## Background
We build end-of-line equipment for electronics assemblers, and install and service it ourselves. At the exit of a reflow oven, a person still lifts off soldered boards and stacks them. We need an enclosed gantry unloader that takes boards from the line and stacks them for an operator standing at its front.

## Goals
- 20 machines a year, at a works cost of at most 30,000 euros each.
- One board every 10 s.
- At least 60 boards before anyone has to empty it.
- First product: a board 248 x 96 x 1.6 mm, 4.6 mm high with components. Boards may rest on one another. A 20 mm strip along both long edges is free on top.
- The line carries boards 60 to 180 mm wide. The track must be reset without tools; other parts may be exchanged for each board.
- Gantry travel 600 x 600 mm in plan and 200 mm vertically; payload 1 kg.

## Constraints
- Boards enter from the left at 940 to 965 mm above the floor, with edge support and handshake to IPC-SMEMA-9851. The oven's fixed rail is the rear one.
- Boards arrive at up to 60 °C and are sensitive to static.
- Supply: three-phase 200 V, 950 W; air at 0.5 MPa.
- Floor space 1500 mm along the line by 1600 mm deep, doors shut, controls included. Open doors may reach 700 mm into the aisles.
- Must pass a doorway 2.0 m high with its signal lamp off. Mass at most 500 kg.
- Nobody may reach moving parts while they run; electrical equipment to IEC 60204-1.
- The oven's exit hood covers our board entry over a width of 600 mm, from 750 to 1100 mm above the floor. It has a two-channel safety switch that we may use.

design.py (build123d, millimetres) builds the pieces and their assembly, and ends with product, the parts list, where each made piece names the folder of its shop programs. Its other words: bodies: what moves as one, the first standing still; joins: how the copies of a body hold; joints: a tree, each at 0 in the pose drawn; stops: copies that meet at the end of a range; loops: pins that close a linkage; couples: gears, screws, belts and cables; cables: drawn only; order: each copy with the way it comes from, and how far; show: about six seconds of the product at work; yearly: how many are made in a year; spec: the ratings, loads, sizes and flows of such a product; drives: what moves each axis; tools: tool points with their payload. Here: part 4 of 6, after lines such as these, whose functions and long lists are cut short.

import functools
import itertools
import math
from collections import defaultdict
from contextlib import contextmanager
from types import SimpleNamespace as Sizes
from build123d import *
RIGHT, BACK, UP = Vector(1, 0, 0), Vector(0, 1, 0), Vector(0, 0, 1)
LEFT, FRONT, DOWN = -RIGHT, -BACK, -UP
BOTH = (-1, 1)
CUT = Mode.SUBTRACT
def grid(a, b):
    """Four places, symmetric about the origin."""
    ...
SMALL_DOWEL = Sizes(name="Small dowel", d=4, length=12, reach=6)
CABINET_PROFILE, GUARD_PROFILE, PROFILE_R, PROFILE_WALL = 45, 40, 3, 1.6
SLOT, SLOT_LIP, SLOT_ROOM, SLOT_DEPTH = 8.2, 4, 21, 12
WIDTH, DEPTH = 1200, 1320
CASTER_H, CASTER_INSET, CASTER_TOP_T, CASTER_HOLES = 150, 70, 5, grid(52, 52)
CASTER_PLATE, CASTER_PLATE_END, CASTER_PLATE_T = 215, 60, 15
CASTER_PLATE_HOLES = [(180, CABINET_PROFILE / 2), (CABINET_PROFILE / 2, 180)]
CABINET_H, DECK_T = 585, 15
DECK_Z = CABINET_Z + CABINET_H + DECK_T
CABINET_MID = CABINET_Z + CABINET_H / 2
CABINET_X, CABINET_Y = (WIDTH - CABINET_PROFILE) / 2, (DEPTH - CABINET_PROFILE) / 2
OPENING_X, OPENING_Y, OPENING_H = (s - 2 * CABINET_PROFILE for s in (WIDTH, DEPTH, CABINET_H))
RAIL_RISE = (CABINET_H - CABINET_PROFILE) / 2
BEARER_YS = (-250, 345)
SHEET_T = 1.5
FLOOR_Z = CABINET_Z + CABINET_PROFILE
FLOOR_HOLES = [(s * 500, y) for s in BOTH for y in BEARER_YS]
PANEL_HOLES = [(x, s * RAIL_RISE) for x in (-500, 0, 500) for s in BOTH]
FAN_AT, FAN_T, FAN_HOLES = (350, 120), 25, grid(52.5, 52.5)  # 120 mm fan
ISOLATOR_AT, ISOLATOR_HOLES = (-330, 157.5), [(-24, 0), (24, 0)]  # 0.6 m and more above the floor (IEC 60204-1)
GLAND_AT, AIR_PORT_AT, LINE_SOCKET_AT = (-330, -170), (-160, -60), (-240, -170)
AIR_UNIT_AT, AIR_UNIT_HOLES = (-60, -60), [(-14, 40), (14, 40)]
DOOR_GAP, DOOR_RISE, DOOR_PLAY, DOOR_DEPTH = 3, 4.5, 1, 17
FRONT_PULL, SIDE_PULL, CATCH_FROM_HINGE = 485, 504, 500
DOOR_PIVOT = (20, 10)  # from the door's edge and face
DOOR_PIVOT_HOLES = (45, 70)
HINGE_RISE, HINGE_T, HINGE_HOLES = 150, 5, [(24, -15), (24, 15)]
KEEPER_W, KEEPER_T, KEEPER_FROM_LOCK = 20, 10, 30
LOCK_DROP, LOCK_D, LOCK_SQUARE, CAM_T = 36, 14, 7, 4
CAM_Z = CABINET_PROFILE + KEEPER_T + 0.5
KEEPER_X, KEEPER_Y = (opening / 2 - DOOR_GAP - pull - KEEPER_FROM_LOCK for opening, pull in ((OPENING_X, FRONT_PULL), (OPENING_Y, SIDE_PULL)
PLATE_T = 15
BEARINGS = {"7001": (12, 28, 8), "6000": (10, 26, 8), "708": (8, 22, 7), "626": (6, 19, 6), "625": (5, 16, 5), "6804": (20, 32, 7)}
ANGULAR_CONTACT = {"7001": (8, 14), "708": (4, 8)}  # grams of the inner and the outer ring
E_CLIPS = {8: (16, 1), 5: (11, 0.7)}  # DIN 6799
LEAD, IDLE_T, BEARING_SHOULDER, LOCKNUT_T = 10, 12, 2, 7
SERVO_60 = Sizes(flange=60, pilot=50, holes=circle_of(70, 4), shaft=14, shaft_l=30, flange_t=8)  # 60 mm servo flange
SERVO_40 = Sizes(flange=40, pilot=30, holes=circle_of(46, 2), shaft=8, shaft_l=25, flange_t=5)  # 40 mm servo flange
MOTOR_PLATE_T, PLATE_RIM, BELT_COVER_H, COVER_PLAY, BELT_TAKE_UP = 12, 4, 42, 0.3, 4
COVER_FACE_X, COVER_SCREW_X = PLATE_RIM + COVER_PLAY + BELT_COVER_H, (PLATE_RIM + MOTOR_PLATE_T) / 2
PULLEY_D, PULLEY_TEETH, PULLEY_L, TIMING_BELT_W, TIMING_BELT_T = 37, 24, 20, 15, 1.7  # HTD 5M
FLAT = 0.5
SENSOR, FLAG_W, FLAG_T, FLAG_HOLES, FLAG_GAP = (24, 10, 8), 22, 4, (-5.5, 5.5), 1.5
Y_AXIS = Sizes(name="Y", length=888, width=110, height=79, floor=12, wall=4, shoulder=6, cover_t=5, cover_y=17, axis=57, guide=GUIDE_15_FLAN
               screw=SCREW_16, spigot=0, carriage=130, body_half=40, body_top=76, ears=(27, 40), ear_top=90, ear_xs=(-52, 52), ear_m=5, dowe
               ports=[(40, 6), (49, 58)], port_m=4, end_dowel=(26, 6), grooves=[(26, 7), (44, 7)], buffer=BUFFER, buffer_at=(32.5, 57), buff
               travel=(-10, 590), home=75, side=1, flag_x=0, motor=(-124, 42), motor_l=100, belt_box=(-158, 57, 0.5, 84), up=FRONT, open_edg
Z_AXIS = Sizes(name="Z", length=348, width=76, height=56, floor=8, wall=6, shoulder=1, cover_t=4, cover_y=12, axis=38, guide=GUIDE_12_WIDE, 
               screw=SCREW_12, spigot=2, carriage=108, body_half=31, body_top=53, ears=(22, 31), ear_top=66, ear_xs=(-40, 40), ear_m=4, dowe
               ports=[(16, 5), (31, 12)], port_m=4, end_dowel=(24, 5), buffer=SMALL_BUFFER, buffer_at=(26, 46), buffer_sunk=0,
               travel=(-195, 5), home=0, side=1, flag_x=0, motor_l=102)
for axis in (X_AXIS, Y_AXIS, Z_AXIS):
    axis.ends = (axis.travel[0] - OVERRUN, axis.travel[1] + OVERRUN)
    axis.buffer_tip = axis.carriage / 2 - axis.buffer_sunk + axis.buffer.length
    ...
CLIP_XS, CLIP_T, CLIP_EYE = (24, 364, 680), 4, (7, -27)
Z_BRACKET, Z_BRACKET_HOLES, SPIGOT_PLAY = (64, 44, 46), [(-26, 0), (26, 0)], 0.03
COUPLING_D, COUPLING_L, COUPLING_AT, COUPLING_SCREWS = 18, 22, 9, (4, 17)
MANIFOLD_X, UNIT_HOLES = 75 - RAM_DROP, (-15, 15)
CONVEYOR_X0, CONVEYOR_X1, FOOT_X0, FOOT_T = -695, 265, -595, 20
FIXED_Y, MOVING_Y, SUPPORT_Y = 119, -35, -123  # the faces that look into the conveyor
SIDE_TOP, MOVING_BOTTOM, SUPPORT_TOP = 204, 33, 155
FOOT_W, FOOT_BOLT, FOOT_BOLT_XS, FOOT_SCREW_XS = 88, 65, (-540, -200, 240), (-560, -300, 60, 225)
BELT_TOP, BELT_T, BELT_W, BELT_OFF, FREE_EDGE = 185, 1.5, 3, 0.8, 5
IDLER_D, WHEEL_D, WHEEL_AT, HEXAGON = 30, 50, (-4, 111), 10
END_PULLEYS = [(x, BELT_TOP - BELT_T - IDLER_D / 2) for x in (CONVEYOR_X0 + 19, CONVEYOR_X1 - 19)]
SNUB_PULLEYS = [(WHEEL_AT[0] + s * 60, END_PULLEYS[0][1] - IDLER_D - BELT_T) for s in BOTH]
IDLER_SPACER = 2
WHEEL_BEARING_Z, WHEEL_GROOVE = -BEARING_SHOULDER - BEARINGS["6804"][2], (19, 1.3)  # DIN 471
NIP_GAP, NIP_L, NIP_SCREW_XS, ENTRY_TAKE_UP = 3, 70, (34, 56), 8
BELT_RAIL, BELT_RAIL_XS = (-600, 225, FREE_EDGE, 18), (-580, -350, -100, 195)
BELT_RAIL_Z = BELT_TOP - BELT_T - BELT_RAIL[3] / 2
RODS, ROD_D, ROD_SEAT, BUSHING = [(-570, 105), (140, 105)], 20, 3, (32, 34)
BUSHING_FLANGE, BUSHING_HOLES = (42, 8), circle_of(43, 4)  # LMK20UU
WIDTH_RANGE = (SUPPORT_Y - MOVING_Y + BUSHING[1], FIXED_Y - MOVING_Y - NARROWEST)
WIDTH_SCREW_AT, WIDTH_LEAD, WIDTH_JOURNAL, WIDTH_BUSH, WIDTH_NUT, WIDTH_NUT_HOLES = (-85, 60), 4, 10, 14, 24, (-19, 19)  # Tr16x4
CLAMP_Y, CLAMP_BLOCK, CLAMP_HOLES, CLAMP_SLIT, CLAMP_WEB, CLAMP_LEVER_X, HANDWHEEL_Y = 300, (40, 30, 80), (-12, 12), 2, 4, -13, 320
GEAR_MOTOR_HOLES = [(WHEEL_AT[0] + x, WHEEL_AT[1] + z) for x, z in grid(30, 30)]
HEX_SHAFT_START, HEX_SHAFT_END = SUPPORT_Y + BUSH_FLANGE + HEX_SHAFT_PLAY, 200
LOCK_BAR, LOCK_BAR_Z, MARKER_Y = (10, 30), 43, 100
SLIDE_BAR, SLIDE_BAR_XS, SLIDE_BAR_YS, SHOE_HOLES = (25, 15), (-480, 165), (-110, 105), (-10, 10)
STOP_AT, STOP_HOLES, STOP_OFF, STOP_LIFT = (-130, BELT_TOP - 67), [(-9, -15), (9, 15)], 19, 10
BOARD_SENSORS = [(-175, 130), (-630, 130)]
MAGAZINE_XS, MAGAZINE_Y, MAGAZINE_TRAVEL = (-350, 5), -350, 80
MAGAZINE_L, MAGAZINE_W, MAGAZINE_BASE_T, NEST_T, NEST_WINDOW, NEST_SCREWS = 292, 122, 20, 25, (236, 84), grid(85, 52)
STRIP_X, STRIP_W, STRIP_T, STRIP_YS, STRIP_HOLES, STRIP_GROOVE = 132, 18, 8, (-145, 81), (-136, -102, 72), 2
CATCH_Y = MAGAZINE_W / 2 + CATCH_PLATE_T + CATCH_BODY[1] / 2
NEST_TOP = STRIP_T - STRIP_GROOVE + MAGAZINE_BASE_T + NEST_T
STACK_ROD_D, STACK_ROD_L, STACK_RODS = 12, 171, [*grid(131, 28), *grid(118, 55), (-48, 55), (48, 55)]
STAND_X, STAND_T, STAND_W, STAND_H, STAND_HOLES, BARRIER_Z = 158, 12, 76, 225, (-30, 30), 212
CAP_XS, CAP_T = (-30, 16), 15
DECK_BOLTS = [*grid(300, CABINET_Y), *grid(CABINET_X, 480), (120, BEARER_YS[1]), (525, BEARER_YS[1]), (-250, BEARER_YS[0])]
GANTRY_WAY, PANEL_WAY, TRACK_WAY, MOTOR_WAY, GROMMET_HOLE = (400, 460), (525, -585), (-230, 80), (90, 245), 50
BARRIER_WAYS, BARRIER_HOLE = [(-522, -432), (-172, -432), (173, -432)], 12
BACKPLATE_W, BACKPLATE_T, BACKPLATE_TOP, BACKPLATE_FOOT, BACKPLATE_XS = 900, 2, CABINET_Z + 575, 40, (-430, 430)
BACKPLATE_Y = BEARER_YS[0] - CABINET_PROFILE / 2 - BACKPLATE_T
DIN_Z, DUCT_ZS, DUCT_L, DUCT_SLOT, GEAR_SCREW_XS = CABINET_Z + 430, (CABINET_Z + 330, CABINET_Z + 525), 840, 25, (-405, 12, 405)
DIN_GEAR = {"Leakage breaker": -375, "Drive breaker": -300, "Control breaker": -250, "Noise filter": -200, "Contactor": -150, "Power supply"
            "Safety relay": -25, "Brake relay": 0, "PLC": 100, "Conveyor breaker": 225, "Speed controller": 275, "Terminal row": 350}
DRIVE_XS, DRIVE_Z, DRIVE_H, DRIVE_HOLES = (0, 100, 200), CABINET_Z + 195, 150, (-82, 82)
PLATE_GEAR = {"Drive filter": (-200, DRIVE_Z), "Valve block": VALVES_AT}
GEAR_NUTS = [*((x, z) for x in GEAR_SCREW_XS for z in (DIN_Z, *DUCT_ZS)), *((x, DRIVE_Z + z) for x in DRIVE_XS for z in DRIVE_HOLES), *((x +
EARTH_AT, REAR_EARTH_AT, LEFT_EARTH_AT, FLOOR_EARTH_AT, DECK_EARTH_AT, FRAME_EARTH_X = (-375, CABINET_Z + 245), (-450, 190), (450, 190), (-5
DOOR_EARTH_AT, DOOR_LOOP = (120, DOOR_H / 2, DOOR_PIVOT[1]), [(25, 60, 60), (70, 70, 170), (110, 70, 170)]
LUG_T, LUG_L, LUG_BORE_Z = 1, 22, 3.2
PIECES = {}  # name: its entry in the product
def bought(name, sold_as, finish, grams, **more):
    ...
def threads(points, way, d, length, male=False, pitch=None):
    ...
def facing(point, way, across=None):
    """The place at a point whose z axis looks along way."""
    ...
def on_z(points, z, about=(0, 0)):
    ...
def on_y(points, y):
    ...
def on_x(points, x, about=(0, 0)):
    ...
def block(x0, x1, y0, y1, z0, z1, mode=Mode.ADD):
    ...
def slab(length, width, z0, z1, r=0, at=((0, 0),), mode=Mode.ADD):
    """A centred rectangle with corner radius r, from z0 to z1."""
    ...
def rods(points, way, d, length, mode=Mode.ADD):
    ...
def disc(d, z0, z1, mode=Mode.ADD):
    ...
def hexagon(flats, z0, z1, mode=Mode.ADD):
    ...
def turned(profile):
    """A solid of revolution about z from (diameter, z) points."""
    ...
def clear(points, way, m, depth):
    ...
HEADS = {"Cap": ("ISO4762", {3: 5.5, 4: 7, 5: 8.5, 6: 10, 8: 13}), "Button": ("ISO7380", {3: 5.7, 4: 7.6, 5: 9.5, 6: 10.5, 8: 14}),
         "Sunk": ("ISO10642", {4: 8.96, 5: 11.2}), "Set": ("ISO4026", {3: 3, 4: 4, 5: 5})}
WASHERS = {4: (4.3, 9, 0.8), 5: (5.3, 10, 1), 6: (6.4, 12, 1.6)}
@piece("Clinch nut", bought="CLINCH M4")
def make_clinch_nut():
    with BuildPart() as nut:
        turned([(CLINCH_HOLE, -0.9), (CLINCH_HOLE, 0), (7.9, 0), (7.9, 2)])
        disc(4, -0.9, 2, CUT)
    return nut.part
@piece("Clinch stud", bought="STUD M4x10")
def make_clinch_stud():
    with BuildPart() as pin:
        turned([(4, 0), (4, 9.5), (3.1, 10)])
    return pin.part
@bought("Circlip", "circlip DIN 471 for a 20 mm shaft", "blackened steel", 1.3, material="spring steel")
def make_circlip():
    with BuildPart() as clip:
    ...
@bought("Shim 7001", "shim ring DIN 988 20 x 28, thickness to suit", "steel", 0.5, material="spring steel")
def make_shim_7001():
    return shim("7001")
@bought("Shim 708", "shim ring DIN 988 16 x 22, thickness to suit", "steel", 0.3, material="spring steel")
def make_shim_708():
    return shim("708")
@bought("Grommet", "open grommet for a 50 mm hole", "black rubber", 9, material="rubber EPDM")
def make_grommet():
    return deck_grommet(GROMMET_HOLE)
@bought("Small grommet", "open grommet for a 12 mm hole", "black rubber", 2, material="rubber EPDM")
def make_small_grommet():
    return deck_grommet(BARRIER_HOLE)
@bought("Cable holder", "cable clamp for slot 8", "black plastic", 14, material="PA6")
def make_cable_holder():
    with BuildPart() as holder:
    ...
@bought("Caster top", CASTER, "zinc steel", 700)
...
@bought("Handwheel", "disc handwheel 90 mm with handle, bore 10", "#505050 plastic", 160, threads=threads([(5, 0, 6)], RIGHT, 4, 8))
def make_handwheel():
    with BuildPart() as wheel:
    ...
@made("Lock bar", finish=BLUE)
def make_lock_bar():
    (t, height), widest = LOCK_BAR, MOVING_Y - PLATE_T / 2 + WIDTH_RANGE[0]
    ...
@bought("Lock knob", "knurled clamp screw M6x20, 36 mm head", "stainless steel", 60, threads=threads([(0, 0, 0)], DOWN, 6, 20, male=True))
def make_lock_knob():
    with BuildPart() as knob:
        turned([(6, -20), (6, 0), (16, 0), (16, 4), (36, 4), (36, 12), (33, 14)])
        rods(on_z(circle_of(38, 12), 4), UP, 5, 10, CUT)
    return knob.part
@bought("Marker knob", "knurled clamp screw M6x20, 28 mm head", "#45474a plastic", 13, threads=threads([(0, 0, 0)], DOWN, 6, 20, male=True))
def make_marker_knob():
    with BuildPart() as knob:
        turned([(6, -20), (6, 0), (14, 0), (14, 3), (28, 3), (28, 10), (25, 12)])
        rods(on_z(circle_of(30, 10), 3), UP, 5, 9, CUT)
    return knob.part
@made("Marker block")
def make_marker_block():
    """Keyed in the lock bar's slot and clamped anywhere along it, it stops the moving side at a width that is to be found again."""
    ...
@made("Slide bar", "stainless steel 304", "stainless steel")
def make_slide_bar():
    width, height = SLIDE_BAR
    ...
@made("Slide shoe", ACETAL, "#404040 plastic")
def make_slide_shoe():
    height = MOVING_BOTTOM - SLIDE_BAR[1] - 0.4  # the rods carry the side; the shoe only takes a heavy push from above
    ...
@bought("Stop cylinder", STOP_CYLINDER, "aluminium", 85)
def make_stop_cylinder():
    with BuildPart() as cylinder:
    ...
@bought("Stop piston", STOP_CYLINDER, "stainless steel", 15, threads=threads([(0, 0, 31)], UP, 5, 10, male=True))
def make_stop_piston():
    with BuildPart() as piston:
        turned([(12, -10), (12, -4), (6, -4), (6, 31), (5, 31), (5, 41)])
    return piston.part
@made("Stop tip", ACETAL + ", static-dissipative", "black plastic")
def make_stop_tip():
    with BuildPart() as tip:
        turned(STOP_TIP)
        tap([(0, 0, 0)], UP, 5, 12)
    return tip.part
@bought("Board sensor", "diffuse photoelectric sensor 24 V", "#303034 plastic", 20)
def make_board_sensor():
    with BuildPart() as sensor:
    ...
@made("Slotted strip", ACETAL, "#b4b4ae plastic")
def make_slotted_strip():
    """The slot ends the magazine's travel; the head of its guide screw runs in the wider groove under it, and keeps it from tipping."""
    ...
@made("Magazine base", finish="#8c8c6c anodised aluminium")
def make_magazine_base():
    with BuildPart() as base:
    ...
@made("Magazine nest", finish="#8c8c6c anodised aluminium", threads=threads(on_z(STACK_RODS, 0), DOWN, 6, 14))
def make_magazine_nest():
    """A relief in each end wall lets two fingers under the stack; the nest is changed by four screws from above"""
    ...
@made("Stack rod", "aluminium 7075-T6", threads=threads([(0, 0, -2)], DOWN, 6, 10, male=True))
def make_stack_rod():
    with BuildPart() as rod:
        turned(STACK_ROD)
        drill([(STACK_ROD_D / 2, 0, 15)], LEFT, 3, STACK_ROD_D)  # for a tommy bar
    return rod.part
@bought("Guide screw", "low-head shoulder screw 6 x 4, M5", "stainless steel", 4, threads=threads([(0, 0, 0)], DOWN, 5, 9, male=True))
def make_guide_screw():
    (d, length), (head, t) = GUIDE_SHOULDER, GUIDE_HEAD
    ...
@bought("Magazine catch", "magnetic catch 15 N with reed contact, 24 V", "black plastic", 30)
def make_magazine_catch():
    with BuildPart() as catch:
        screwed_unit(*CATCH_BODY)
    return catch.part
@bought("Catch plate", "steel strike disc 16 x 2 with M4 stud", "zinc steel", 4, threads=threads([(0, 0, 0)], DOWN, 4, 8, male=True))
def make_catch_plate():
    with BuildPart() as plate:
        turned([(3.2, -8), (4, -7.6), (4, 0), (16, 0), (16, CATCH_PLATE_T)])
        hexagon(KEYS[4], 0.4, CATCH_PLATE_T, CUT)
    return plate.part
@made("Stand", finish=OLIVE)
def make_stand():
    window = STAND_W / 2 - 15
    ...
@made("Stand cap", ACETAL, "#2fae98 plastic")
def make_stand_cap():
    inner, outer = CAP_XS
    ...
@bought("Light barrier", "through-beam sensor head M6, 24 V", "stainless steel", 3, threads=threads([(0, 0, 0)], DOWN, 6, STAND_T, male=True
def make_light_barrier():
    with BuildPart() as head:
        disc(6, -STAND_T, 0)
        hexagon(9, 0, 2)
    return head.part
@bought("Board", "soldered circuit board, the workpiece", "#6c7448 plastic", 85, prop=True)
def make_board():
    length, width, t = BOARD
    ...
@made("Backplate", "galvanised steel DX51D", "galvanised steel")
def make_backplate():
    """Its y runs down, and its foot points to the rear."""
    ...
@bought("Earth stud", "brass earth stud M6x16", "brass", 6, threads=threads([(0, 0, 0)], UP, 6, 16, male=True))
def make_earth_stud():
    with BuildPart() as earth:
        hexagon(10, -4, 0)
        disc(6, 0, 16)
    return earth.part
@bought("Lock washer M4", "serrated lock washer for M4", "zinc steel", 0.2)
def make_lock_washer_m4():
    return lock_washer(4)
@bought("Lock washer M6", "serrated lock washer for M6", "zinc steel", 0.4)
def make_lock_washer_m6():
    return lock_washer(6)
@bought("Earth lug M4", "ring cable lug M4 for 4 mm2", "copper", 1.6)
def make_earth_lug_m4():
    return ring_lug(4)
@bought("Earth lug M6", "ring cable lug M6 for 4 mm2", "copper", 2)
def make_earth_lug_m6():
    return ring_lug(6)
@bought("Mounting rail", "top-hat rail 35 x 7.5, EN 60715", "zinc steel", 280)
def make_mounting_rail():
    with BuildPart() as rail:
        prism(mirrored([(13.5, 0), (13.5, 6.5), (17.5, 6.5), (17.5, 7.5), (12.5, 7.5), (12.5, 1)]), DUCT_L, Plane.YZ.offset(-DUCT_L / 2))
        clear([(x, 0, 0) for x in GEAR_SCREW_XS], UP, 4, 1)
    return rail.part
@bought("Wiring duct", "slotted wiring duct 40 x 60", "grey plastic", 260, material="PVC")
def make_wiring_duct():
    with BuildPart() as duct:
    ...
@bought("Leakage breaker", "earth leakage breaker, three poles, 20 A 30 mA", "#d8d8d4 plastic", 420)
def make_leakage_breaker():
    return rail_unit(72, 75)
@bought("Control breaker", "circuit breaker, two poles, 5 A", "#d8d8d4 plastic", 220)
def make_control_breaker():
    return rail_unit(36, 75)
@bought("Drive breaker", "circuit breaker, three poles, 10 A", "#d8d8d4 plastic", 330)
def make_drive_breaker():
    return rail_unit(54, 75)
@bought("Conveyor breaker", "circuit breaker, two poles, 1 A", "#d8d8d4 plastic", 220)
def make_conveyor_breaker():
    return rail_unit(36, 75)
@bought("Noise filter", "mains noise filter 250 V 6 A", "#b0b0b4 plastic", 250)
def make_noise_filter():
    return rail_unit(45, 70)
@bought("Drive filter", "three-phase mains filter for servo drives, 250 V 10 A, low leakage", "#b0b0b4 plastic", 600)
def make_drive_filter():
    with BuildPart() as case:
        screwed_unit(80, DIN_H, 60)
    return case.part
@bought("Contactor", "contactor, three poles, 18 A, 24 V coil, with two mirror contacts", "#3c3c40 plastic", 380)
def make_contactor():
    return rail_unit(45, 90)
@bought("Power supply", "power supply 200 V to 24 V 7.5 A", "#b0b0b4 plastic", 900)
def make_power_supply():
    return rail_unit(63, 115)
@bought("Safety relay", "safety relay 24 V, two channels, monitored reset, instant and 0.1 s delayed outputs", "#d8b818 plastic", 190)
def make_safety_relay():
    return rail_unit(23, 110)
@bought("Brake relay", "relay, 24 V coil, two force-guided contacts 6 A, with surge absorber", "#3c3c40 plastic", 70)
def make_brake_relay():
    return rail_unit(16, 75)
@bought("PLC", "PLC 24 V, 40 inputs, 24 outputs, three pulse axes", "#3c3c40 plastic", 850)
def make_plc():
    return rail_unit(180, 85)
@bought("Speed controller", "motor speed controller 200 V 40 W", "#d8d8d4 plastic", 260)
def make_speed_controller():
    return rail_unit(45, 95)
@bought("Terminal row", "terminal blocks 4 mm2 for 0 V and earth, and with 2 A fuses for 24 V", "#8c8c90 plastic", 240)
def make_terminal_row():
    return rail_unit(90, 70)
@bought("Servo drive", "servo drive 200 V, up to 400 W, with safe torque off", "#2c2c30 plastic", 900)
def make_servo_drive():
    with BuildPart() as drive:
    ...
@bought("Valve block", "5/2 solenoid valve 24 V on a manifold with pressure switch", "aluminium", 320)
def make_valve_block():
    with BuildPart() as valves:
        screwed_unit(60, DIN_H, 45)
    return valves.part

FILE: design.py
@bought("Fan", "fan 120 mm, 24 V 4 W, with finger guard", "black plastic", 190)
def make_fan():
    with BuildPart() as fan:
        slab(120, 120, 0, FAN_T, 6)
        disc(114, 0, FAN_T, CUT)
        disc(42, 3, FAN_T)
        with Locations((0, 0, 14)), PolarLocations(38, 7):
            Box(42, 22, 1.5, rotation=(40, 0, 0))
        clear(on_z(FAN_HOLES, 0), UP, 4, FAN_T)
    return fan.part


@bought("Main switch", "main switch, three poles, 25 A", "#b01c1c plastic", 210, threads=threads(on_z(ISOLATOR_HOLES, 0), UP, 4, 12))
def make_main_switch():
    with BuildPart() as switch:
        slab(62, 62, 0, 60, 4)
        disc(32, -12, 0)
        slab(8, 30, -28, -12, 2)
        rods(on_z(ISOLATOR_HOLES, 0), UP, 4, 12, CUT)
    return switch.part


@bought("Gland", "cable gland M20x1.5 with strain relief", "grey plastic", 12, threads=threads([(0, 0, 0)], DOWN, 20, 10, male=True, pitch=1.5))
def make_gland():
    with BuildPart() as gland:
        turned([(20, -10), (20, 5), (23, 5), (23, 20), (17, 25)])
        hexagon(25, 0, 5)
        disc(12, -10, 25, CUT)
    return gland.part


@bought("Line socket", "keyed panel socket, 14 poles, 24 V, for the SMEMA line handshake and the two-channel interlock of the oven's exit hood", "black plastic", 14, threads=threads([(0, 0, 0)], DOWN, 20, 10, male=True, pitch=1.5))
def make_line_socket():
    with BuildPart() as socket:
        turned([(16, -20), (16, -10), (20, -10), (20, 0), (28, 0), (28, 3), (23, 3), (23, 16)])
        disc(17, 5, 16, CUT)
        block(-1, 1, 7, 9, 5, 16)
    return socket.part


@bought("Gland nut", "gland locknut M20x1.5", "grey plastic", 3, threads=threads([(0, 0, 0)], UP, 20, 6, pitch=1.5))
def make_gland_nut():
    with BuildPart() as nut:
        hexagon(26, 0, 6)
        disc(20, 0, 6, CUT)
    return nut.part


@bought("Air unit", "filter regulator G1/4 with shut-off slide valve, gauge and bracket, set to 0.5 MPa", "#c0c0c0 paint", 430)
def make_air_unit():
    with BuildPart() as unit:
        block(-22, 22, -20, 50, 0, 2.5)
        slab(40, 40, 2.5, 50, 4)
        rods([(0, -95, 30)], BACK, 34, 75)
        rods([(0, 20, 32)], BACK, 18, 40)
        disc(36, 50, 64)
        rods([(20, 0, 24)], RIGHT, 22, 28)
        rods([(48, 0, 24)], RIGHT, 10, 20)
        clear(on_z(AIR_UNIT_HOLES, 0), UP, 4, 2.5)
    return unit.part


# ---------------------------------------------------------------- putting it together

PLACES, BODIES, MEMBERS = defaultdict(list), {"frame": []}, []
ORDER, JOINS, JOINTS, STOPS, COUPLES, LOOPS, DRIVES, CABLES, BONDS = ([] for _ in range(9))
MAGAZINES = {f"{side} magazine": Pos(x, MAGAZINE_Y) for side, x in zip(("left", "right"), MAGAZINE_XS)}
stages = [Sizes(place=Location(), body="frame", steps=ORDER)]


def spot(point):
    return [round(v, 3) for v in (stages[-1].place * Pos(point)).position]


def heading(way):
    return [round(a - b, 3) for a, b in zip(spot(way), spot((0, 0, 0)))]


def step(copies, side, travel, **more):
    stages[-1].steps.append({"put": copies, **(more or {"from": heading(side), "travel": travel})})
    return copies


@contextmanager
def stage(place=Location(), body=None, group=None, side=UP, travel=100, **way_in):
    """Works in the axes of a place, on a body. A group is built aside, and then comes in from a side, or by a way of its own."""
    last = stages[-1]
    stages.append(Sizes(place=last.place * place, body=body or last.body, steps=[] if group else last.steps))
    yield
    way, steps = heading(side), stages.pop().steps
    if group:
        ORDER.append({"group": group, "steps": steps})
        last.steps.append({"put": ["@" + group], **(way_in or {"from": way, "travel": travel})})


def copy(name, place=Location(), body=None):
    PLACES[name].append(stages[-1].place * place)
    BODIES.setdefault(body or stages[-1].body, []).append(f"{name}-{len(PLACES[name])}")
    return f"{name}-{len(PLACES[name])}"


def put(name, place=Location(), side=UP, travel=100, body=None):
    return step([copy(name, place, body)], side, travel)[0]


def joint(name, kind, at, way, span=None, **more):
    """A joint on the present body; the body that it moves has its name."""
    JOINTS.append({"name": name, "type": kind, "on": stages[-1].body, "moves": name, "at": spot(at), "axis": heading(way), **({"range": sorted(span)} if span else {}), **more})


def stop(name, at, *between):
    STOPS.append({"joint": name, "at": at, "between": between})

def screws(kind, m, length, points, way, body=None, room=20):
    """Screws that go in along way, their heads bearing at the points."""
    name = f"{kind} screw M{m}x{length}"
    PIECES[name] = {"bought": f"{HEADS[kind][0]} M{m}x{length}"}
    return step([copy(name, facing(p, -way), body) for p in points], -way, length + room)


def nuts(m, points, side):
    PIECES[f"Nyloc nut M{m}"] = {"bought": f"ISO10511 M{m}"}
    step([copy(f"Nyloc nut M{m}", facing(p, side)) for p in points], side, 25)


def washers(m, points, side):
    """Lays washers on, and gives the points on top of them."""
    PIECES[f"Washer M{m}"] = {"bought": f"ISO7089 M{m}"}
    step([copy(f"Washer M{m}", facing(p, side)) for p in points], side, 25)
    return [Vector(p) + side * WASHERS[m][2] for p in points]


def press_in(name, places, host, side, join="press"):
    JOINS.extend([pressed, host, join] for pressed in step([copy(name, place) for place in places], side, 40))


def dowels(pin, points, host, side):
    """Presses dowels in from a side, until their middles lie at the points."""
    PIECES[pin.name] = {"bought": f"ISO2338 {pin.d}x{pin.length}"}
    press_in(pin.name, [facing(Vector(p) - side * (pin.length / 2), side) for p in points], host, side)


def earth_lug(m, z, *loop):
    """A serrated washer and a ring lug on a face at z. Its wire leaves along y, and on a door goes on through a loop to the frame."""
    put(f"Lock washer M{m}", Pos(0, 0, z), travel=60)
    put(f"Earth lug M{m}", Pos(0, 0, z + LUG_T), travel=60)
    BONDS.append((stages[-1].body, [spot((0, y, z + LUG_T + LUG_BORE_Z)) for y in (LUG_L - 8, LUG_L + 20)], [spot(p) for p in loop]))


def earth_stud(sheet, place, *loop):
    """A flush stud in a painted sheet, whose far face is z = 0 of the place."""
    with stage(place):
        press_in("Clinch stud", [Location()], sheet, DOWN)
        earth_lug(4, SHEET_T, *loop)
        nuts(4, [(0, 0, SHEET_T + 2 * LUG_T)], UP)


def bearing(number, place, side, inner_body, outer_body):
    rings = [f"Bearing {number} inner ring", f"Bearing {number} outer ring"]
    if number in ANGULAR_CONTACT:
        sold_as = f"angular-contact ball bearing {number} A, sealed, of a pair matched back to back for light preload"
        PIECES.update({ring: {"bought": sold_as, "finish": "steel", "grams": grams} for ring, grams in zip(rings, ANGULAR_CONTACT[number])})
    else:
        PIECES.update({ring: {"bought": f"BEARING {number}"} for ring in rings})
    return step([copy(rings[0], place, inner_body), copy(rings[1], place, outer_body)], side, 70)


def member(name, size, start, end, side, travel, across=None, screwed=True):
    """A length of profile. Its slot nuts and end screws go in on the bench; the screws' heads then slide along the slots of its neighbours."""
    start, end = Vector(start), Vector(end)
    along = (end - start).normalized()
    with stage(group=f"{name.lower()} {len(PLACES[name]) + 1}", side=side, travel=travel):
        bar = put(name, facing(start, along, across))
        MEMBERS.append(Sizes(start=Vector(spot(start)), along=Vector(heading(along)), length=(end - start).length, size=size, steps=stages[-1].steps, first=1, body=stages[-1].body))
        if screwed:
            screws("Button", 8, 20, [start - along * SLOT_LIP], along)
            screws("Button", 8, 20, [end + along * SLOT_LIP], -along)
    return bar


def nuts_go_in_now(rails):
    """These rails get their slot nuts only after a member has slid in between them."""
    for bar in rails:
        bar.steps, bar.first = stages[-1].steps, len(stages[-1].steps)


def slide_in(name, point, way, depth=0, flip=1):
    """Slides a piece along the slot that opens at a point, from the nearer end of that profile."""
    point, way = Vector(spot(point)), Vector(heading(way))
    for bar in MEMBERS:
        core = point + way * (bar.size / 2) - bar.start
        run = core.dot(bar.along)
        if 0 < run < bar.length and (core - bar.along * run).length < 0.01:
            inserted = copy(name, stages[-1].place.inverse() * facing(point + way * depth, way * flip, bar.along), bar.body)
            travel = round(min(run, bar.length - run) + 50)
            deeper = sum(s["travel"] > travel for s in bar.steps[bar.first:])
            bar.steps.insert(bar.first + deeper, {"put": [inserted], "from": list(bar.along * (-1 if run < bar.length / 2 else 1)), "travel": travel})
            return inserted
    raise ValueError(f"no slot at {point}")


def slot_screws(kind, m, length, points, way, grip):
    """Screws through a piece of thickness grip into slot nuts."""
    PIECES[f"Slot nut M{m}"] = {"bought": f"T-slot nut M{m} for slot 8", "finish": "zinc steel", "grams": 12, "threads": threads([(0, 0, 0)], UP, m, 6)}
    for p in points:
        slide_in(f"Slot nut M{m}", Vector(p) + way * grip, way, SLOT_LIP)
    screws(kind, m, length, points, way)


def swing(to_post, to_face):
    """How far a door on a hidden pivot opens before its face meets the rounded corner of the post."""
    x, y = -to_post - PROFILE_R, to_face - PROFILE_R
    return math.floor(10 * math.degrees(math.atan2(y, x) + math.acos((to_face + PROFILE_R) / math.hypot(x, y)))) / 10 - 90


def post_at(name, point):
    near = min(range(len(PLACES[name])), key=lambda k: math.dist(tuple(PLACES[name][k].position)[:2], spot(point)[:2]))
    return f"{name}-{near + 1}"


def build_cabinet():
    size = CABINET_PROFILE

    def side_rails(x):
        for z in (-RAIL_RISE, RAIL_RISE):
            member("Cabinet side rail", size, (x, -OPENING_Y / 2, z), (x, OPENING_Y / 2, z), FRONT, DEPTH + 100)

    with stage(Pos(0, 0, CABINET_MID), group="cabinet frame"):
        side_rails(-CABINET_X)
        with stage(group="right side", side=RIGHT):
            side_rails(CABINET_X)
            member("Cabinet mullion", size, (CABINET_X, 0, -OPENING_H / 2), (CABINET_X, 0, OPENING_H / 2), FRONT, DEPTH / 2 + 50)
            nuts_go_in_now(MEMBERS[-3:-1])
        for y, side in zip(BEARER_YS, (FRONT, BACK)):
            for s in BOTH:
                member("Cabinet cross rail", size, (-OPENING_X / 2, y, s * RAIL_RISE), (OPENING_X / 2, y, s * RAIL_RISE), side, 500)
        with stage(Pos(0, 0, -OPENING_H / 2), group="floor", side=FRONT, travel=DEPTH):
            earth_stud(put("Floor panel"), Pos(FLOOR_EARTH_AT))
        screws_down = on_z(FLOOR_HOLES, SHEET_T - OPENING_H / 2)
        slot_screws("Button", 5, 12, screws_down, DOWN, SHEET_T)
        with stage(Pos(0, 0, -CABINET_MID)):
            build_control_gear()
        with stage(facing((FRAME_EARTH_X, BEARER_YS[0], OPENING_H / 2), DOWN)):
            earth_lug(6, 0)
            slot_screws("Button", 6, 12, [(0, 0, 2 * LUG_T)], DOWN, 2 * LUG_T)
        for x, y in grid(CABINET_X, CABINET_Y):
            member("Cabinet post", size, (x, y, -CABINET_H / 2), (x, y, CABINET_H / 2), UP, CABINET_H + 20, screwed=False)
        for y, s in grid(CABINET_Y, 1):
            member("Cabinet cross rail", size, (-OPENING_X / 2, y, s * RAIL_RISE), (OPENING_X / 2, y, s * RAIL_RISE), UP * s, 80)
        for s in BOTH:
            for at, inward in (((s * KEEPER_X, -OPENING_Y / 2), BACK), ((OPENING_X / 2, s * KEEPER_Y), LEFT)):
                put("Keeper bar", facing(at, inward), UP, CABINET_H + 20)
                with stage(facing(at, inward)):
                    for end in BOTH:
                        slot_screws("Button", 5, 20, [(0, end * RAIL_RISE, KEEPER_T)], DOWN, KEEPER_T)
    for k, (x, y, swivel) in enumerate(((-1, -1, 15), (1, -1, 15), (1, 1, -75), (-1, 1, 0))):
        with stage(Pos(x * WIDTH / 2, y * DEPTH / 2) * Rot(0, 0, 90 * k)):
            put("Caster plate", Pos(0, 0, CASTER_H), DOWN)
            slot_screws("Cap", 8, 25, on_z(CASTER_PLATE_HOLES, CASTER_H), UP, CASTER_PLATE_T)
            with stage(Pos(CASTER_INSET, CASTER_INSET)):
                step([copy("Caster top"), *(copy(f"Caster {part}", Rot(0, 0, swivel)) for part in ("body", "wheel", "foot"))], DOWN, 200)
                screws("Cap", 8, 16, on_z(CASTER_HOLES, CASTER_H - CASTER_TOP_T), UP)
    with stage(Pos(0, 0, DECK_Z)):
        with stage(group="deck"):
            deck = put("Deck")
            with stage(facing((*DECK_EARTH_AT, -DECK_T), DOWN)):
                earth_lug(4, 0)
                screws("Button", 4, 10, [(0, 0, 2 * LUG_T)], DOWN)
            for magazine, place in MAGAZINES.items():
                with stage(place):
                    build_stands(magazine)
        slot_screws("Cap", 8, 16, on_z(DECK_BOLTS, -9), DOWN, DECK_T - 9)
        press_in("Grommet", map(Pos, (GANTRY_WAY, PANEL_WAY, TRACK_WAY, MOTOR_WAY)), deck, UP, "snap")
        press_in("Small grommet", map(Pos, BARRIER_WAYS), deck, UP, "snap")


def build_control_gear():
    with stage(facing((0, BACKPLATE_Y, 0), FRONT)):
        with stage(group="control gear", travel=500):
            plate = put("Backplate", Rot(180, 0, 0))
            press_in("Clinch nut", [facing(p, DOWN) for p in on_z(GEAR_NUTS, -BACKPLATE_T)], plate, DOWN)
            rail = put("Mounting rail", Pos(0, DIN_Z))
            screws("Button", 4, 6, [(x, DIN_Z, 1) for x in GEAR_SCREW_XS], DOWN)
            step([copy("Wiring duct", Pos(0, z)) for z in DUCT_ZS], UP, 100)
            screws("Button", 4, 6, [(x, z, 2) for x in GEAR_SCREW_XS for z in DUCT_ZS], DOWN)
            for name, x in DIN_GEAR.items():
                JOINS.append([put(name, Pos(x, DIN_Z), UP, 150), rail, "snap"])
            step([copy("Servo drive", Pos(x, DRIVE_Z)) for x in DRIVE_XS], UP, 150)
            screws("Button", 4, 10, [(x, DRIVE_Z + z, 4) for x in DRIVE_XS for z in DRIVE_HOLES], DOWN)
            for name, at in PLATE_GEAR.items():
                screw_unit(name, Pos(at))
            with stage(Pos(EARTH_AT)):
                put("Earth stud", Pos(0, 0, -BACKPLATE_T), DOWN)
                put("Lock washer M6")
                for k in (1, 2):
                    put("Earth lug M6", Pos(0, 0, k * LUG_T) * Rot(0, 0, 180 * k))
                nuts(6, [(0, 0, 3 * LUG_T)], UP)
        slot_screws("Button", 5, 12, [(x, CABINET_MID + RAIL_RISE, 0) for x in BACKPLATE_XS], DOWN, BACKPLATE_T)
    slot_screws("Button", 5, 12, [(x, BEARER_YS[0], FLOOR_Z + SHEET_T + BACKPLATE_T) for x in BACKPLATE_XS], DOWN, SHEET_T + BACKPLATE_T)


def screw_unit(name, place):
    with stage(place):
        unit = put(name)
        screws("Cap", 4, 16, [(x, 0, 10) for x in UNIT_HOLES], DOWN)
    return unit


def close_cabinet():
    with stage(facing((-WIDTH / 2, 0, CABINET_MID), LEFT, FRONT)):
        with stage(group="left panel"):
            earth_stud(put("Left panel"), facing((*LEFT_EARTH_AT, SHEET_T), DOWN))
        slot_screws("Button", 5, 12, on_z(PANEL_HOLES, SHEET_T), DOWN, SHEET_T)
    with stage(facing((0, DEPTH / 2, CABINET_MID), BACK, LEFT)):
        with stage(group="rear panel"):
            earth_stud(put("Rear panel"), facing((*REAR_EARTH_AT, SHEET_T), DOWN))
            put("Fan", facing(FAN_AT, DOWN), DOWN)
            screws("Button", 4, 35, on_z(FAN_HOLES, SHEET_T, FAN_AT), DOWN)
            nuts(4, on_z(FAN_HOLES, -FAN_T, FAN_AT), DOWN)
            put("Main switch", facing(ISOLATOR_AT, DOWN), DOWN)
            screws("Button", 4, 10, on_z(ISOLATOR_HOLES, SHEET_T, ISOLATOR_AT), DOWN)
            step([copy("Gland", Pos(*at, SHEET_T)) for at in (GLAND_AT, AIR_PORT_AT)], UP, 50)
            put("Line socket", Pos(*LINE_SOCKET_AT, SHEET_T))
            step([copy("Gland nut", facing(at, DOWN)) for at in (GLAND_AT, AIR_PORT_AT, LINE_SOCKET_AT)], DOWN, 70)
            put("Air unit", Pos(*AIR_UNIT_AT, SHEET_T))
            screws("Button", 4, 10, on_z(AIR_UNIT_HOLES, SHEET_T + 2.5, AIR_UNIT_AT), DOWN)
            nuts(4, on_z(AIR_UNIT_HOLES, 0, AIR_UNIT_AT), DOWN)
        slot_screws("Button", 5, 12, on_z(PANEL_HOLES, SHEET_T), DOWN, SHEET_T)


def hang_doors():
    for s, front, side in ((-1, "front left door", "side front door"), (1, "front right door", "side rear door")):
        with stage(facing((s * (OPENING_X / 2 - DOOR_GAP), -DEPTH / 2, CABINET_MID), BACK, LEFT * s)):
            catch = door_catch(s)
            with stage(body=front, group=front, side=DOWN):
                door = door_with_pull("Front door", FRONT_PULL, s)
                for end, name in zip(BOTH, ("Left door pivot", "Right door pivot")):
                    put(name, Pos(0, end * OPENING_H / 2), BACK * end, 30, "frame")
            for end in BOTH:
                slot_screws("Sunk", 5, 14, [(x, end * (OPENING_H / 2 - 3.5), CABINET_PROFILE / 2) for x in DOOR_PIVOT_HOLES], BACK * end, 3.5)
            pivot, angle = (DOOR_PIVOT[0], 0, DOOR_PIVOT[1]), swing(DOOR_PIVOT[0] + DOOR_GAP, DOOR_PIVOT[1])
            hang_door(front, door, catch, pivot, angle, door, post_at("Cabinet post", pivot))
        with stage(facing((WIDTH / 2, s * (OPENING_Y / 2 - DOOR_GAP), CABINET_MID), LEFT, FRONT * s)):
            catch, pins = door_catch(s), [(-DOOR_GAP / 2, end * HINGE_RISE) for end in BOTH]
            with stage(body=side, group=side, side=DOWN):
                door = door_with_pull("Side door", SIDE_PULL, s)
                for pin in pins:
                    leaves = step([copy("Hinge door leaf", Pos(pin)), copy("Hinge frame leaf", Pos(pin), "frame")], DOWN, 30)
                    screws("Sunk", 5, 14, on_z(HINGE_HOLES, -HINGE_T, pin), UP)
                    nuts(5, on_z(HINGE_HOLES, SHEET_T, pin), UP)
            slot_screws("Sunk", 5, 16, [(px - x, py + y, -HINGE_T) for px, py in pins for x, y in HINGE_HOLES], UP, HINGE_T)
            hang_door(side, door, catch, (-DOOR_GAP / 2, 0, -HINGE_T), 180, *leaves)


def door_with_pull(name, pull_x, top):
    door, lock = put(name), f"{stages[-1].body} lock"
    with stage(Pos(pull_x, -top * LOCK_DROP)):
        pull, barrel = step([copy("Door pull", Rot(0, 0, 90 - 90 * top) * Pos(0, LOCK_DROP)), copy("Lock barrel", body=lock)], DOWN, 80)
        joint(lock, "hinge", (0, 0, CAM_Z / 2), DOWN * top, (0, 90), holds_by=[barrel, pull])
    JOINS.append([pull, door, "snap"])
    earth_stud(door, facing(DOOR_EARTH_AT, FRONT, UP), *DOOR_LOOP)
    return door


def door_catch(top):
    at = Vector(CATCH_FROM_HINGE, top * OPENING_H / 2, CABINET_PROFILE / 2)
    catch = put("Door catch", facing(at, FRONT * top, RIGHT * top), FRONT * top)
    slot_screws("Cap", 5, 30, [at + FRONT * top * 20], BACK * top, 20)
    return catch


def hang_door(name, door, catch, pivot, angle, *open_stop):
    with stage(stages[-1].place.inverse() * PLACES["Lock barrel"][-1], f"{name} lock"):
        put("Lock cam", Pos(0, 0, CAM_Z), UP, 30)
        screws("Button", 5, 10, [(0, 0, CAM_Z + CAM_T)], DOWN)
    joint(name, "hinge", pivot, BACK, (0, angle), after={f"{name} lock": 90})
    stop(name, 0, door, catch)
    stop(name, angle, *open_stop)


def build_belt(name, inward, plate):
    """Drive wheel, four idlers, belt and belt rail on the inner face of one side."""
    body, wheel_body = stages[-1].body, f"{name} wheel"
    with stage(facing(on_y([WHEEL_AT], 0)[0], inward)):
        inner, outer = bearing("6804", Pos(0, 0, WHEEL_BEARING_Z), DOWN, wheel_body, body)
        wheel = put("Drive wheel", body=wheel_body)
        clip = put("Circlip", facing((0, 0, WHEEL_BEARING_Z), DOWN), DOWN, 40, wheel_body)
    JOINS.extend([[outer, plate, "press"], [inner, wheel, "press"], [clip, wheel, "snap"]])
    joint(wheel_body, "hinge", on_y([WHEEL_AT], 0)[0], BACK)
    COUPLES.append({"follows": wheel_body, "drive": "conveyor", "ratio": 1, "between": [wheel, "Hexagon shaft-1"]})
    belt_y = inward.Y * (BELT_OFF + BELT_W / 2)
    belt = copy("Conveyor belt", Pos(0, belt_y))
    put("Belt rail", Pos(0, inward.Y * BELT_RAIL[2] / 2, BELT_RAIL_Z), inward)
    screws("Button", 4, 16, [(x, inward.Y * BELT_RAIL[2], BELT_RAIL_Z) for x in BELT_RAIL_XS], -inward)
    for k, at in enumerate(on_y(END_PULLEYS + SNUB_PULLEYS, 0)):
        idler_body = f"{name} idler {k + 1}"
        with stage(facing(at, inward)):
            put("Idler sleeve")
            with stage(group=idler_body):
                idler = put("Idler", body=idler_body)
                JOINS.append([bearing("625", Pos(0, 0, IDLER_SPACER), UP, body, idler_body)[1], idler, "press"])
            screws("Cap", 5, 20 if k else 30, [(0, 0, IDLER_SPACER + BEARINGS["625"][2])], DOWN)
            if not k:
                nuts(5, [(0, 0, -PLATE_T)], DOWN)
        joint(idler_body, "hinge", at, BACK)
        COUPLES.append({"follows": idler_body, "drive": wheel_body, "between": [idler, wheel], "belt": belt, "crossed": k >= len(END_PULLEYS)})
    step([belt], None, None, in_place="wound")
    with stage(facing(on_y(END_PULLEYS, 0)[0], inward)):
        put("Nip guard")
        screws("Button", 4, 16, [(x, 0, BELT_RAIL[2]) for x in NIP_SCREW_XS], DOWN)


def stand_on_foot(name, foot, side):
    plate = put(name)
    put(foot, side=DOWN)
    screws("Cap", 6, 25, [(x, side * PLATE_T / 2, 7) for x in FOOT_SCREW_XS], UP)
    JOINS.append([put("Flanged bush", facing(on_y([WIDTH_SCREW_AT], 0)[0], FRONT * side), FRONT * side), plate, "press"])
    return plate


def build_conveyor():
    screw_axis, shaft_axis = facing(on_y([WIDTH_SCREW_AT], 0)[0], BACK, UP), facing(on_y([WHEEL_AT], 0)[0], BACK)
    with stage(group="conveyor", travel=250):
        with stage(Pos(0, FIXED_Y)):
            fixed = stand_on_foot("Fixed side", "Rear foot", 1)
            for at in on_y(RODS, 0):
                put("Guide rod", facing(at, FRONT) * Pos(0, 0, -ROD_SEAT), FRONT)
                sleeve = put("Stop sleeve", facing(at, FRONT), FRONT, 300)
            screws("Button", 8, 25, on_y(RODS, PLATE_T), FRONT)
            build_belt("rear", FRONT, fixed)
            step([copy("Board sensor", Pos(x, 0, z)) for x, z in BOARD_SENSORS], FRONT, 60)
            screws("Cap", 4, 40, on_y(BOARD_SENSORS, -30), BACK)
            with stage(Pos(STOP_AT[0], 0, STOP_AT[1])):
                with stage(group="board stop", side=FRONT):
                    cylinder = step([copy("Stop cylinder"), copy("Stop piston", Pos(0, -STOP_OFF), "board stop")], UP, 60)
                    put("Stop tip", Pos(0, -STOP_OFF, 31), body="board stop")
                screws("Cap", 4, 40, on_y(STOP_HOLES, -30), BACK)
                joint("board stop", "slide", (0, -STOP_OFF, 0), UP, (0, STOP_LIFT))
                DRIVES.append({"joint": "board stop", "by": cylinder, "rated": 42, "peak": 56, "speed": 200})
        with stage(Pos(0, MOVING_Y)):
            joint("width", "slide", on_y(RODS, 0)[1], BACK, WIDTH_RANGE, holds_by=["Lock knob-1", "Lock bar-1"])
            with stage(body="width", group="moving side", side=FRONT, travel=520):
                moving = put("Moving side")
                for at in on_y(RODS, 0):
                    bushing = put("Ball bushing", facing(at, FRONT), BACK)
                    screws("Cap", 5, 12, [Vector(at) + p for p in on_y(BUSHING_HOLES, BUSHING_FLANGE[1] - 5.4)], FRONT)
                step([copy("Slide shoe", Pos(x, -PLATE_T / 2, MOVING_BOTTOM)) for x in SLIDE_BAR_XS], DOWN, 40)
                screws("Cap", 4, 20, [(x + dx, -PLATE_T / 2, MOVING_BOTTOM - 12) for x in SLIDE_BAR_XS for dx in SHOE_HOLES], UP)
                build_belt("front", BACK, moving)
                nut_at = on_y([WIDTH_SCREW_AT], -PLATE_T)[0]
                lead = step([copy("Width nut", facing(nut_at, FRONT)), copy("Width screw", Pos(0, -MOVING_Y) * screw_axis, "handwheel")], FRONT, 450)
                screws("Cap", 5, 16, [Vector(nut_at) + (x, -6, 0) for x in WIDTH_NUT_HOLES], BACK)
        with stage(Pos(0, SUPPORT_Y), group="support side", side=FRONT):
            support = stand_on_foot("Support side", "Front foot", -1)
            press_in("Flanged bush", [shaft_axis], support, BACK)
        screws("Button", 8, 25, on_y(RODS, SUPPORT_Y - PLATE_T), BACK)
        put("Hexagon shaft", shaft_axis * Pos(0, 0, HEX_SHAFT_START), BACK, 360, "conveyor")
        with stage(Pos(0, FIXED_Y)):
            gear = step([copy("Gear motor", Pos(WHEEL_AT[0], PLATE_T, WHEEL_AT[1])), copy("Gear motor shaft", shaft_axis * Pos(0, 0, PLATE_T), "conveyor")], BACK, 120)
            screws("Cap", 5, 20, on_y(GEAR_MOTOR_HOLES, PLATE_T + 10), FRONT)
            joint("conveyor", "hinge", on_y([WHEEL_AT], 50)[0], BACK)
            DRIVES.append({"joint": "conveyor", "by": gear, "rated": 3.5, "peak": 5, "speed": 270})  # 45 rpm on a 50 mm wheel: 7 m/min
        with stage(Pos(CONVEYOR_X1, 0, LOCK_BAR_Z)):
            with stage(group="lock bar", side=RIGHT):
                put("Lock bar")
                put("Marker block", Pos(0, MARKER_Y), LEFT, 30)
                put("Marker knob", facing((LOCK_BAR[0], MARKER_Y, 0), RIGHT), RIGHT, 40)
            screws("Button", 6, 20, [(LOCK_BAR[0], y, 0) for y in (SUPPORT_Y - PLATE_T / 2, FIXED_Y + PLATE_T / 2)], LEFT)
            put("Lock knob", facing((LOCK_BAR[0], MOVING_Y - PLATE_T / 2, 0), RIGHT), RIGHT, 40, "width")
    screws("Cap", 6, 25, [(x, y, FOOT_T - 7) for x in FOOT_BOLT_XS for y in (FIXED_Y + FOOT_BOLT, SUPPORT_Y - FOOT_BOLT)], DOWN)
    with stage(Pos(WIDTH_SCREW_AT[0], CLAMP_Y)):
        put("Clamp block", side=BACK)
        screws("Cap", 5, 25, [(x, 0, -DECK_T) for x in CLAMP_HOLES], UP, room=80)
        put("Clamp lever", Pos(CLAMP_LEVER_X, 0, CLAMP_BLOCK[2]))
    with stage(screw_axis * Pos(0, 0, HANDWHEEL_Y)):
        put("Handwheel", body="handwheel")
        screws("Set", 4, 8, [(WIDTH_JOURNAL / 2 - FLAT + 8, 0, 6)], LEFT, "handwheel")
        joint("handwheel", "hinge", (0, 0, 0), UP)
    COUPLES.append({"follows": "handwheel", "drive": "width", "ratio": -360 / WIDTH_LEAD, "between": lead[::-1], "unit": True})
    stop("width", WIDTH_RANGE[0], bushing, support)
    stop("width", WIDTH_RANGE[1], bushing, sleeve)


def build_magazine(name):
    """It is pushed home against a magnet, whose contact tells the PLC, and pulled out by hand."""
    base_z = STRIP_T - STRIP_GROOVE
    with stage(group=name, side=FRONT, travel=300):
        put("Magazine base", Pos(0, 0, base_z), body=name)
        plate = put("Catch plate", facing((0, MAGAZINE_W / 2, base_z + MAGAZINE_BASE_T / 2), BACK), BACK, 30, name)
        strips = step([copy("Slotted strip", Pos(s * STRIP_X, 0)) for s in BOTH], DOWN, 30)
        guides = step([copy("Guide screw", facing((s * STRIP_X, 0, STRIP_T), DOWN), name) for s in BOTH], DOWN, 30)
        with stage(Pos(0, 0, NEST_TOP), name):
            nest = put("Magazine nest")
            screws("Cap", 5, 30, on_z(NEST_SCREWS, -6), DOWN)
            step([copy("Stack rod", Pos(at)) for at in STACK_RODS], UP, 30)
    screws("Cap", 4, 12, [(s * STRIP_X, y, STRIP_T - 4.5) for s in BOTH for y in STRIP_HOLES], DOWN)
    stop(name, 0, plate, screw_unit("Magazine catch", Pos(0, CATCH_Y)))
    stop(name, -MAGAZINE_TRAVEL, guides[0], strips[0])
    joint(name, "slide", (0, 0, STRIP_T), BACK, (-MAGAZINE_TRAVEL, 0))
    JOINS.append([put("Board", Pos(0, 0, NEST_TOP), UP, 250, name), nest, "rests"])


def build_stands(name):
    for turn in (0, 180):
        with stage(Rot(0, 0, turn) * Pos(STAND_X, 0)):
            with stage(group=f"{name} stand {turn // 180 + 1}", travel=260):
                put("Stand")
                put("Light barrier", facing((STAND_T / 2, 0, BARRIER_Z), RIGHT), RIGHT, 30)
                put("Stand cap", Pos(0, 0, STAND_H))
                screws("Cap", 4, 20, [(0, y, STAND_H + CAP_T - 5) for y in STAND_HOLES], DOWN)
            screws("Cap", 5, 25, [(0, y, -DECK_T) for y in STAND_HOLES], UP)

def build_module(m, force):
    """One linear module on the bench, on the present body. force: the rated thrust of its motor on the screw."""
    n, s, guide, base_body = m.name, m.screw, m.guide, stages[-1].body
    slide, spindle, motor_body = n.lower(), f"{n.lower()} screw", f"{n.lower()} rotor"
    line, floating_w, fixed_w = facing((0, 0, m.axis), RIGHT, UP), BEARINGS[s.floating][2], BEARINGS[s.fixed][2]
    joint(slide, "slide", (m.at, 0, m.floor + guide.rail_h), RIGHT, m.ends)
    joint(spindle, "hinge", (m.length, 0, m.axis), RIGHT)
    put(f"{n} base")
    step([copy(f"{n} rail", Pos(0, y, m.floor)) for y in m.rails], UP, m.height)
    screws("Cap", 4, guide.rail_screw, [(x, y, m.floor + guide.rail_h - guide.sunk) for x in m.rail_xs for y in m.rails], DOWN)
    with stage(body=slide, group=f"{n} carriage", side=LEFT, travel=m.length + 100):
        with stage(Pos(m.at, 0)):
            put(f"{n} carriage")
            buffers = [step([copy(m.buffer.name, facing(p, way)) for p in on_x(m.buffers, way.X * (m.carriage / 2 - m.buffer_sunk))], way, 30)[0] for way in (LEFT, RIGHT)]
            step([copy(f"{n} guide block", Pos(x, y, m.floor)) for x in m.blocks for y in m.rails], DOWN, 30)
            screws("Cap", guide.m, m.block_screw, on_z(m.block_holes, m.block_head), DOWN)
        shaft, nut = step([copy(f"{n} ball screw", line, spindle), copy(f"{n} ball nut", line * Pos(0, 0, m.at + m.nut_face))], RIGHT, m.at + m.carriage)
        screws("Cap", s.m, 2 * s.flange_t, on_x(s.holes, m.at + m.nut_face + s.flange_t, (0, m.axis)), LEFT)
        JOINS.append([bearing(s.floating, line * Pos(0, 0, -floating_w), LEFT, spindle, base_body)[0], shaft, "press"])
        PIECES[f"E-clip {s.clip}"] = {"bought": f"DIN6799 {s.clip}"}
        JOINS.append([put(f"E-clip {s.clip}", line * Pos(0, 0, -floating_w - E_CLIPS[s.clip][1]), DOWN, 30, spindle), shaft, "snap"])
    COUPLES.append({"follows": spindle, "drive": slide, "ratio": -360 / LEAD, "between": [shaft, nut], "unit": True})
    with stage(group=f"{n} idle end", side=LEFT):
        end = put(f"{n} idle block", Pos(-IDLE_T, 0))
        dowels(SMALL_DOWEL, on_x(m.end_dowels, 0), end, RIGHT)
        stop(slide, m.ends[0], buffers[0], end)
    screws("Cap", m.port_m, 20, on_x(m.port_holes, -IDLE_T), RIGHT)
    with stage(group=f"{n} drive end", side=RIGHT, travel=200):
        end = put(f"{n} drive block", Pos(m.length, 0))
        dowels(SMALL_DOWEL, on_x(m.end_dowels, m.length), end, RIGHT)
        if m is Y_AXIS:
            end = step([copy("Y stop rod", facing(p, LEFT)) for p in on_x(m.buffers, m.length)], LEFT, 30)[0]
        stop(slide, m.ends[1], buffers[1], end)
    put(f"Shim {s.fixed}", line * Pos(0, 0, m.length + BEARING_SHOULDER), RIGHT, 70)
    for k in range(2):
        JOINS.append([bearing(s.fixed, line * Pos(0, 0, m.length + BEARING_SHOULDER + k * fixed_w), RIGHT, spindle, base_body)[0], shaft, "press"])
    put(f"Locknut M{BEARINGS[s.fixed][0]}", line * Pos(0, 0, m.locknut_at), RIGHT, 50, spindle)
    if m is Z_AXIS:
        with stage(line * Pos(0, 0, m.end)):
            put("Coupling", Pos(0, 0, COUPLING_AT), body=spindle)
            screws("Set", 3, 5, [(s.end_d / 2 - FLAT + 5, 0, COUPLING_AT + COUPLING_SCREWS[0])], LEFT, spindle)
        screws("Cap", m.port_m, 25, on_x(m.port_holes, m.end), LEFT)
        put("Z motor bracket", line * Pos(0, 0, m.end), RIGHT)
        screws("Cap", 4, 40, on_x(Z_BRACKET_HOLES, m.end + Z_BRACKET[2] - 14, (0, m.axis)), LEFT)
        flange_at = (m.end + Z_BRACKET[2], 0, m.axis)
        motor = step([copy("Z motor", facing(flange_at, LEFT, BACK)), copy("Z rotor", facing(flange_at, LEFT, UP), spindle)], RIGHT, 60)
        with stage(facing(flange_at, LEFT, BACK)):
            screws("Cap", 4, 12, on_z(SERVO_40.holes, -SERVO_40.flange_t), UP)
        screws("Set", 3, 5, [(m.end + COUPLING_AT + COUPLING_SCREWS[1], 0, m.axis + SERVO_40.shaft / 2 - FLAT + 5)], DOWN, spindle)
    else:
        face, flange_at = m.end + MOTOR_PLATE_T, (m.end, *m.motor)
        put(f"{n} motor plate", Pos(m.end, 0), RIGHT)
        screws("Cap", m.port_m, 40, on_x(m.port_holes, face), LEFT)
        motor = step([copy(f"{n} motor", facing(flange_at, RIGHT, FRONT)), copy(f"{n} rotor", facing(flange_at, RIGHT, UP), motor_body)], LEFT, 60)
        screws("Button", 5, 30, on_x(SERVO_60.holes, face, m.motor), LEFT)
        nuts(5, on_x(SERVO_60.holes, m.end - SERVO_60.flange_t, m.motor), LEFT)
        pulleys = []
        for name, at, bore, body in (("Motor pulley", m.motor, SERVO_60.shaft, motor_body), ("Screw pulley", (0, m.axis), s.end_d, spindle)):
            with stage(facing((face + 1, *at), RIGHT, UP), body):
                pulleys.append(put(name))
                screws("Set", 4, 8, [(bore / 2 - FLAT + 8, 0, PULLEY_L / 2)], LEFT)
        belt = step([copy(f"{n} belt", Pos(face + 1 + (PULLEY_L - TIMING_BELT_W) / 2, 0))], None, None, in_place="wound")[0]
        joint(motor_body, "hinge", flange_at, RIGHT)
        COUPLES.append({"follows": motor_body, "drive": spindle, "between": pulleys, "belt": belt})
        put(f"{n} belt cover", facing((m.end + COVER_FACE_X, 0, 0), LEFT, UP), m.up, 230)
        screws("Button", 3, 6, on_x(m.cover_screws, m.end + COVER_SCREW_X), -m.up)
    DRIVES.append({"joint": slide, "by": motor, "rated": force, "peak": 3 * force, "speed": 3000 / 60 * LEAD, "brake": m is Z_AXIS})
    # Before the cover goes on, the carriage is run towards the drive block, and only there are the ball nut's screws tightened
    put(f"{n} cover", Pos(0, 0, m.height))
    screws("Button", 4, 10, [(x, y, m.height + m.cover_t) for x in (-IDLE_T / 2, m.end - m.drive_t / 2) for y in m.cover_ys], DOWN)
    out = BACK * m.side
    step([copy("Axis sensor", facing((x, m.side * m.width / 2, m.floor / 2), out)) for x in m.sensor_xs], out, 30)
    screws("Cap", 3, 16, [(x, m.side * (m.width / 2 + SENSOR[1]), m.floor / 2) for x in m.sensor_xs], -out)


def fit_flag(m, place, edge, plate_t):
    with stage(place * facing((m.at + m.flag_x, m.side * edge, m.ear_top + plate_t / 2), BACK * m.side, LEFT * m.side)):
        put(f"{m.name} flag", travel=20)
        screws("Button", 3, 10, [(x, 0, FLAG_T) for x in FLAG_HOLES], DOWN)


def hose_clamp(place):
    with stage(place):
        put("Hose clamp", travel=30)
        screws("Button", 3, 10, [(0, 0, CLIP_T)], DOWN)
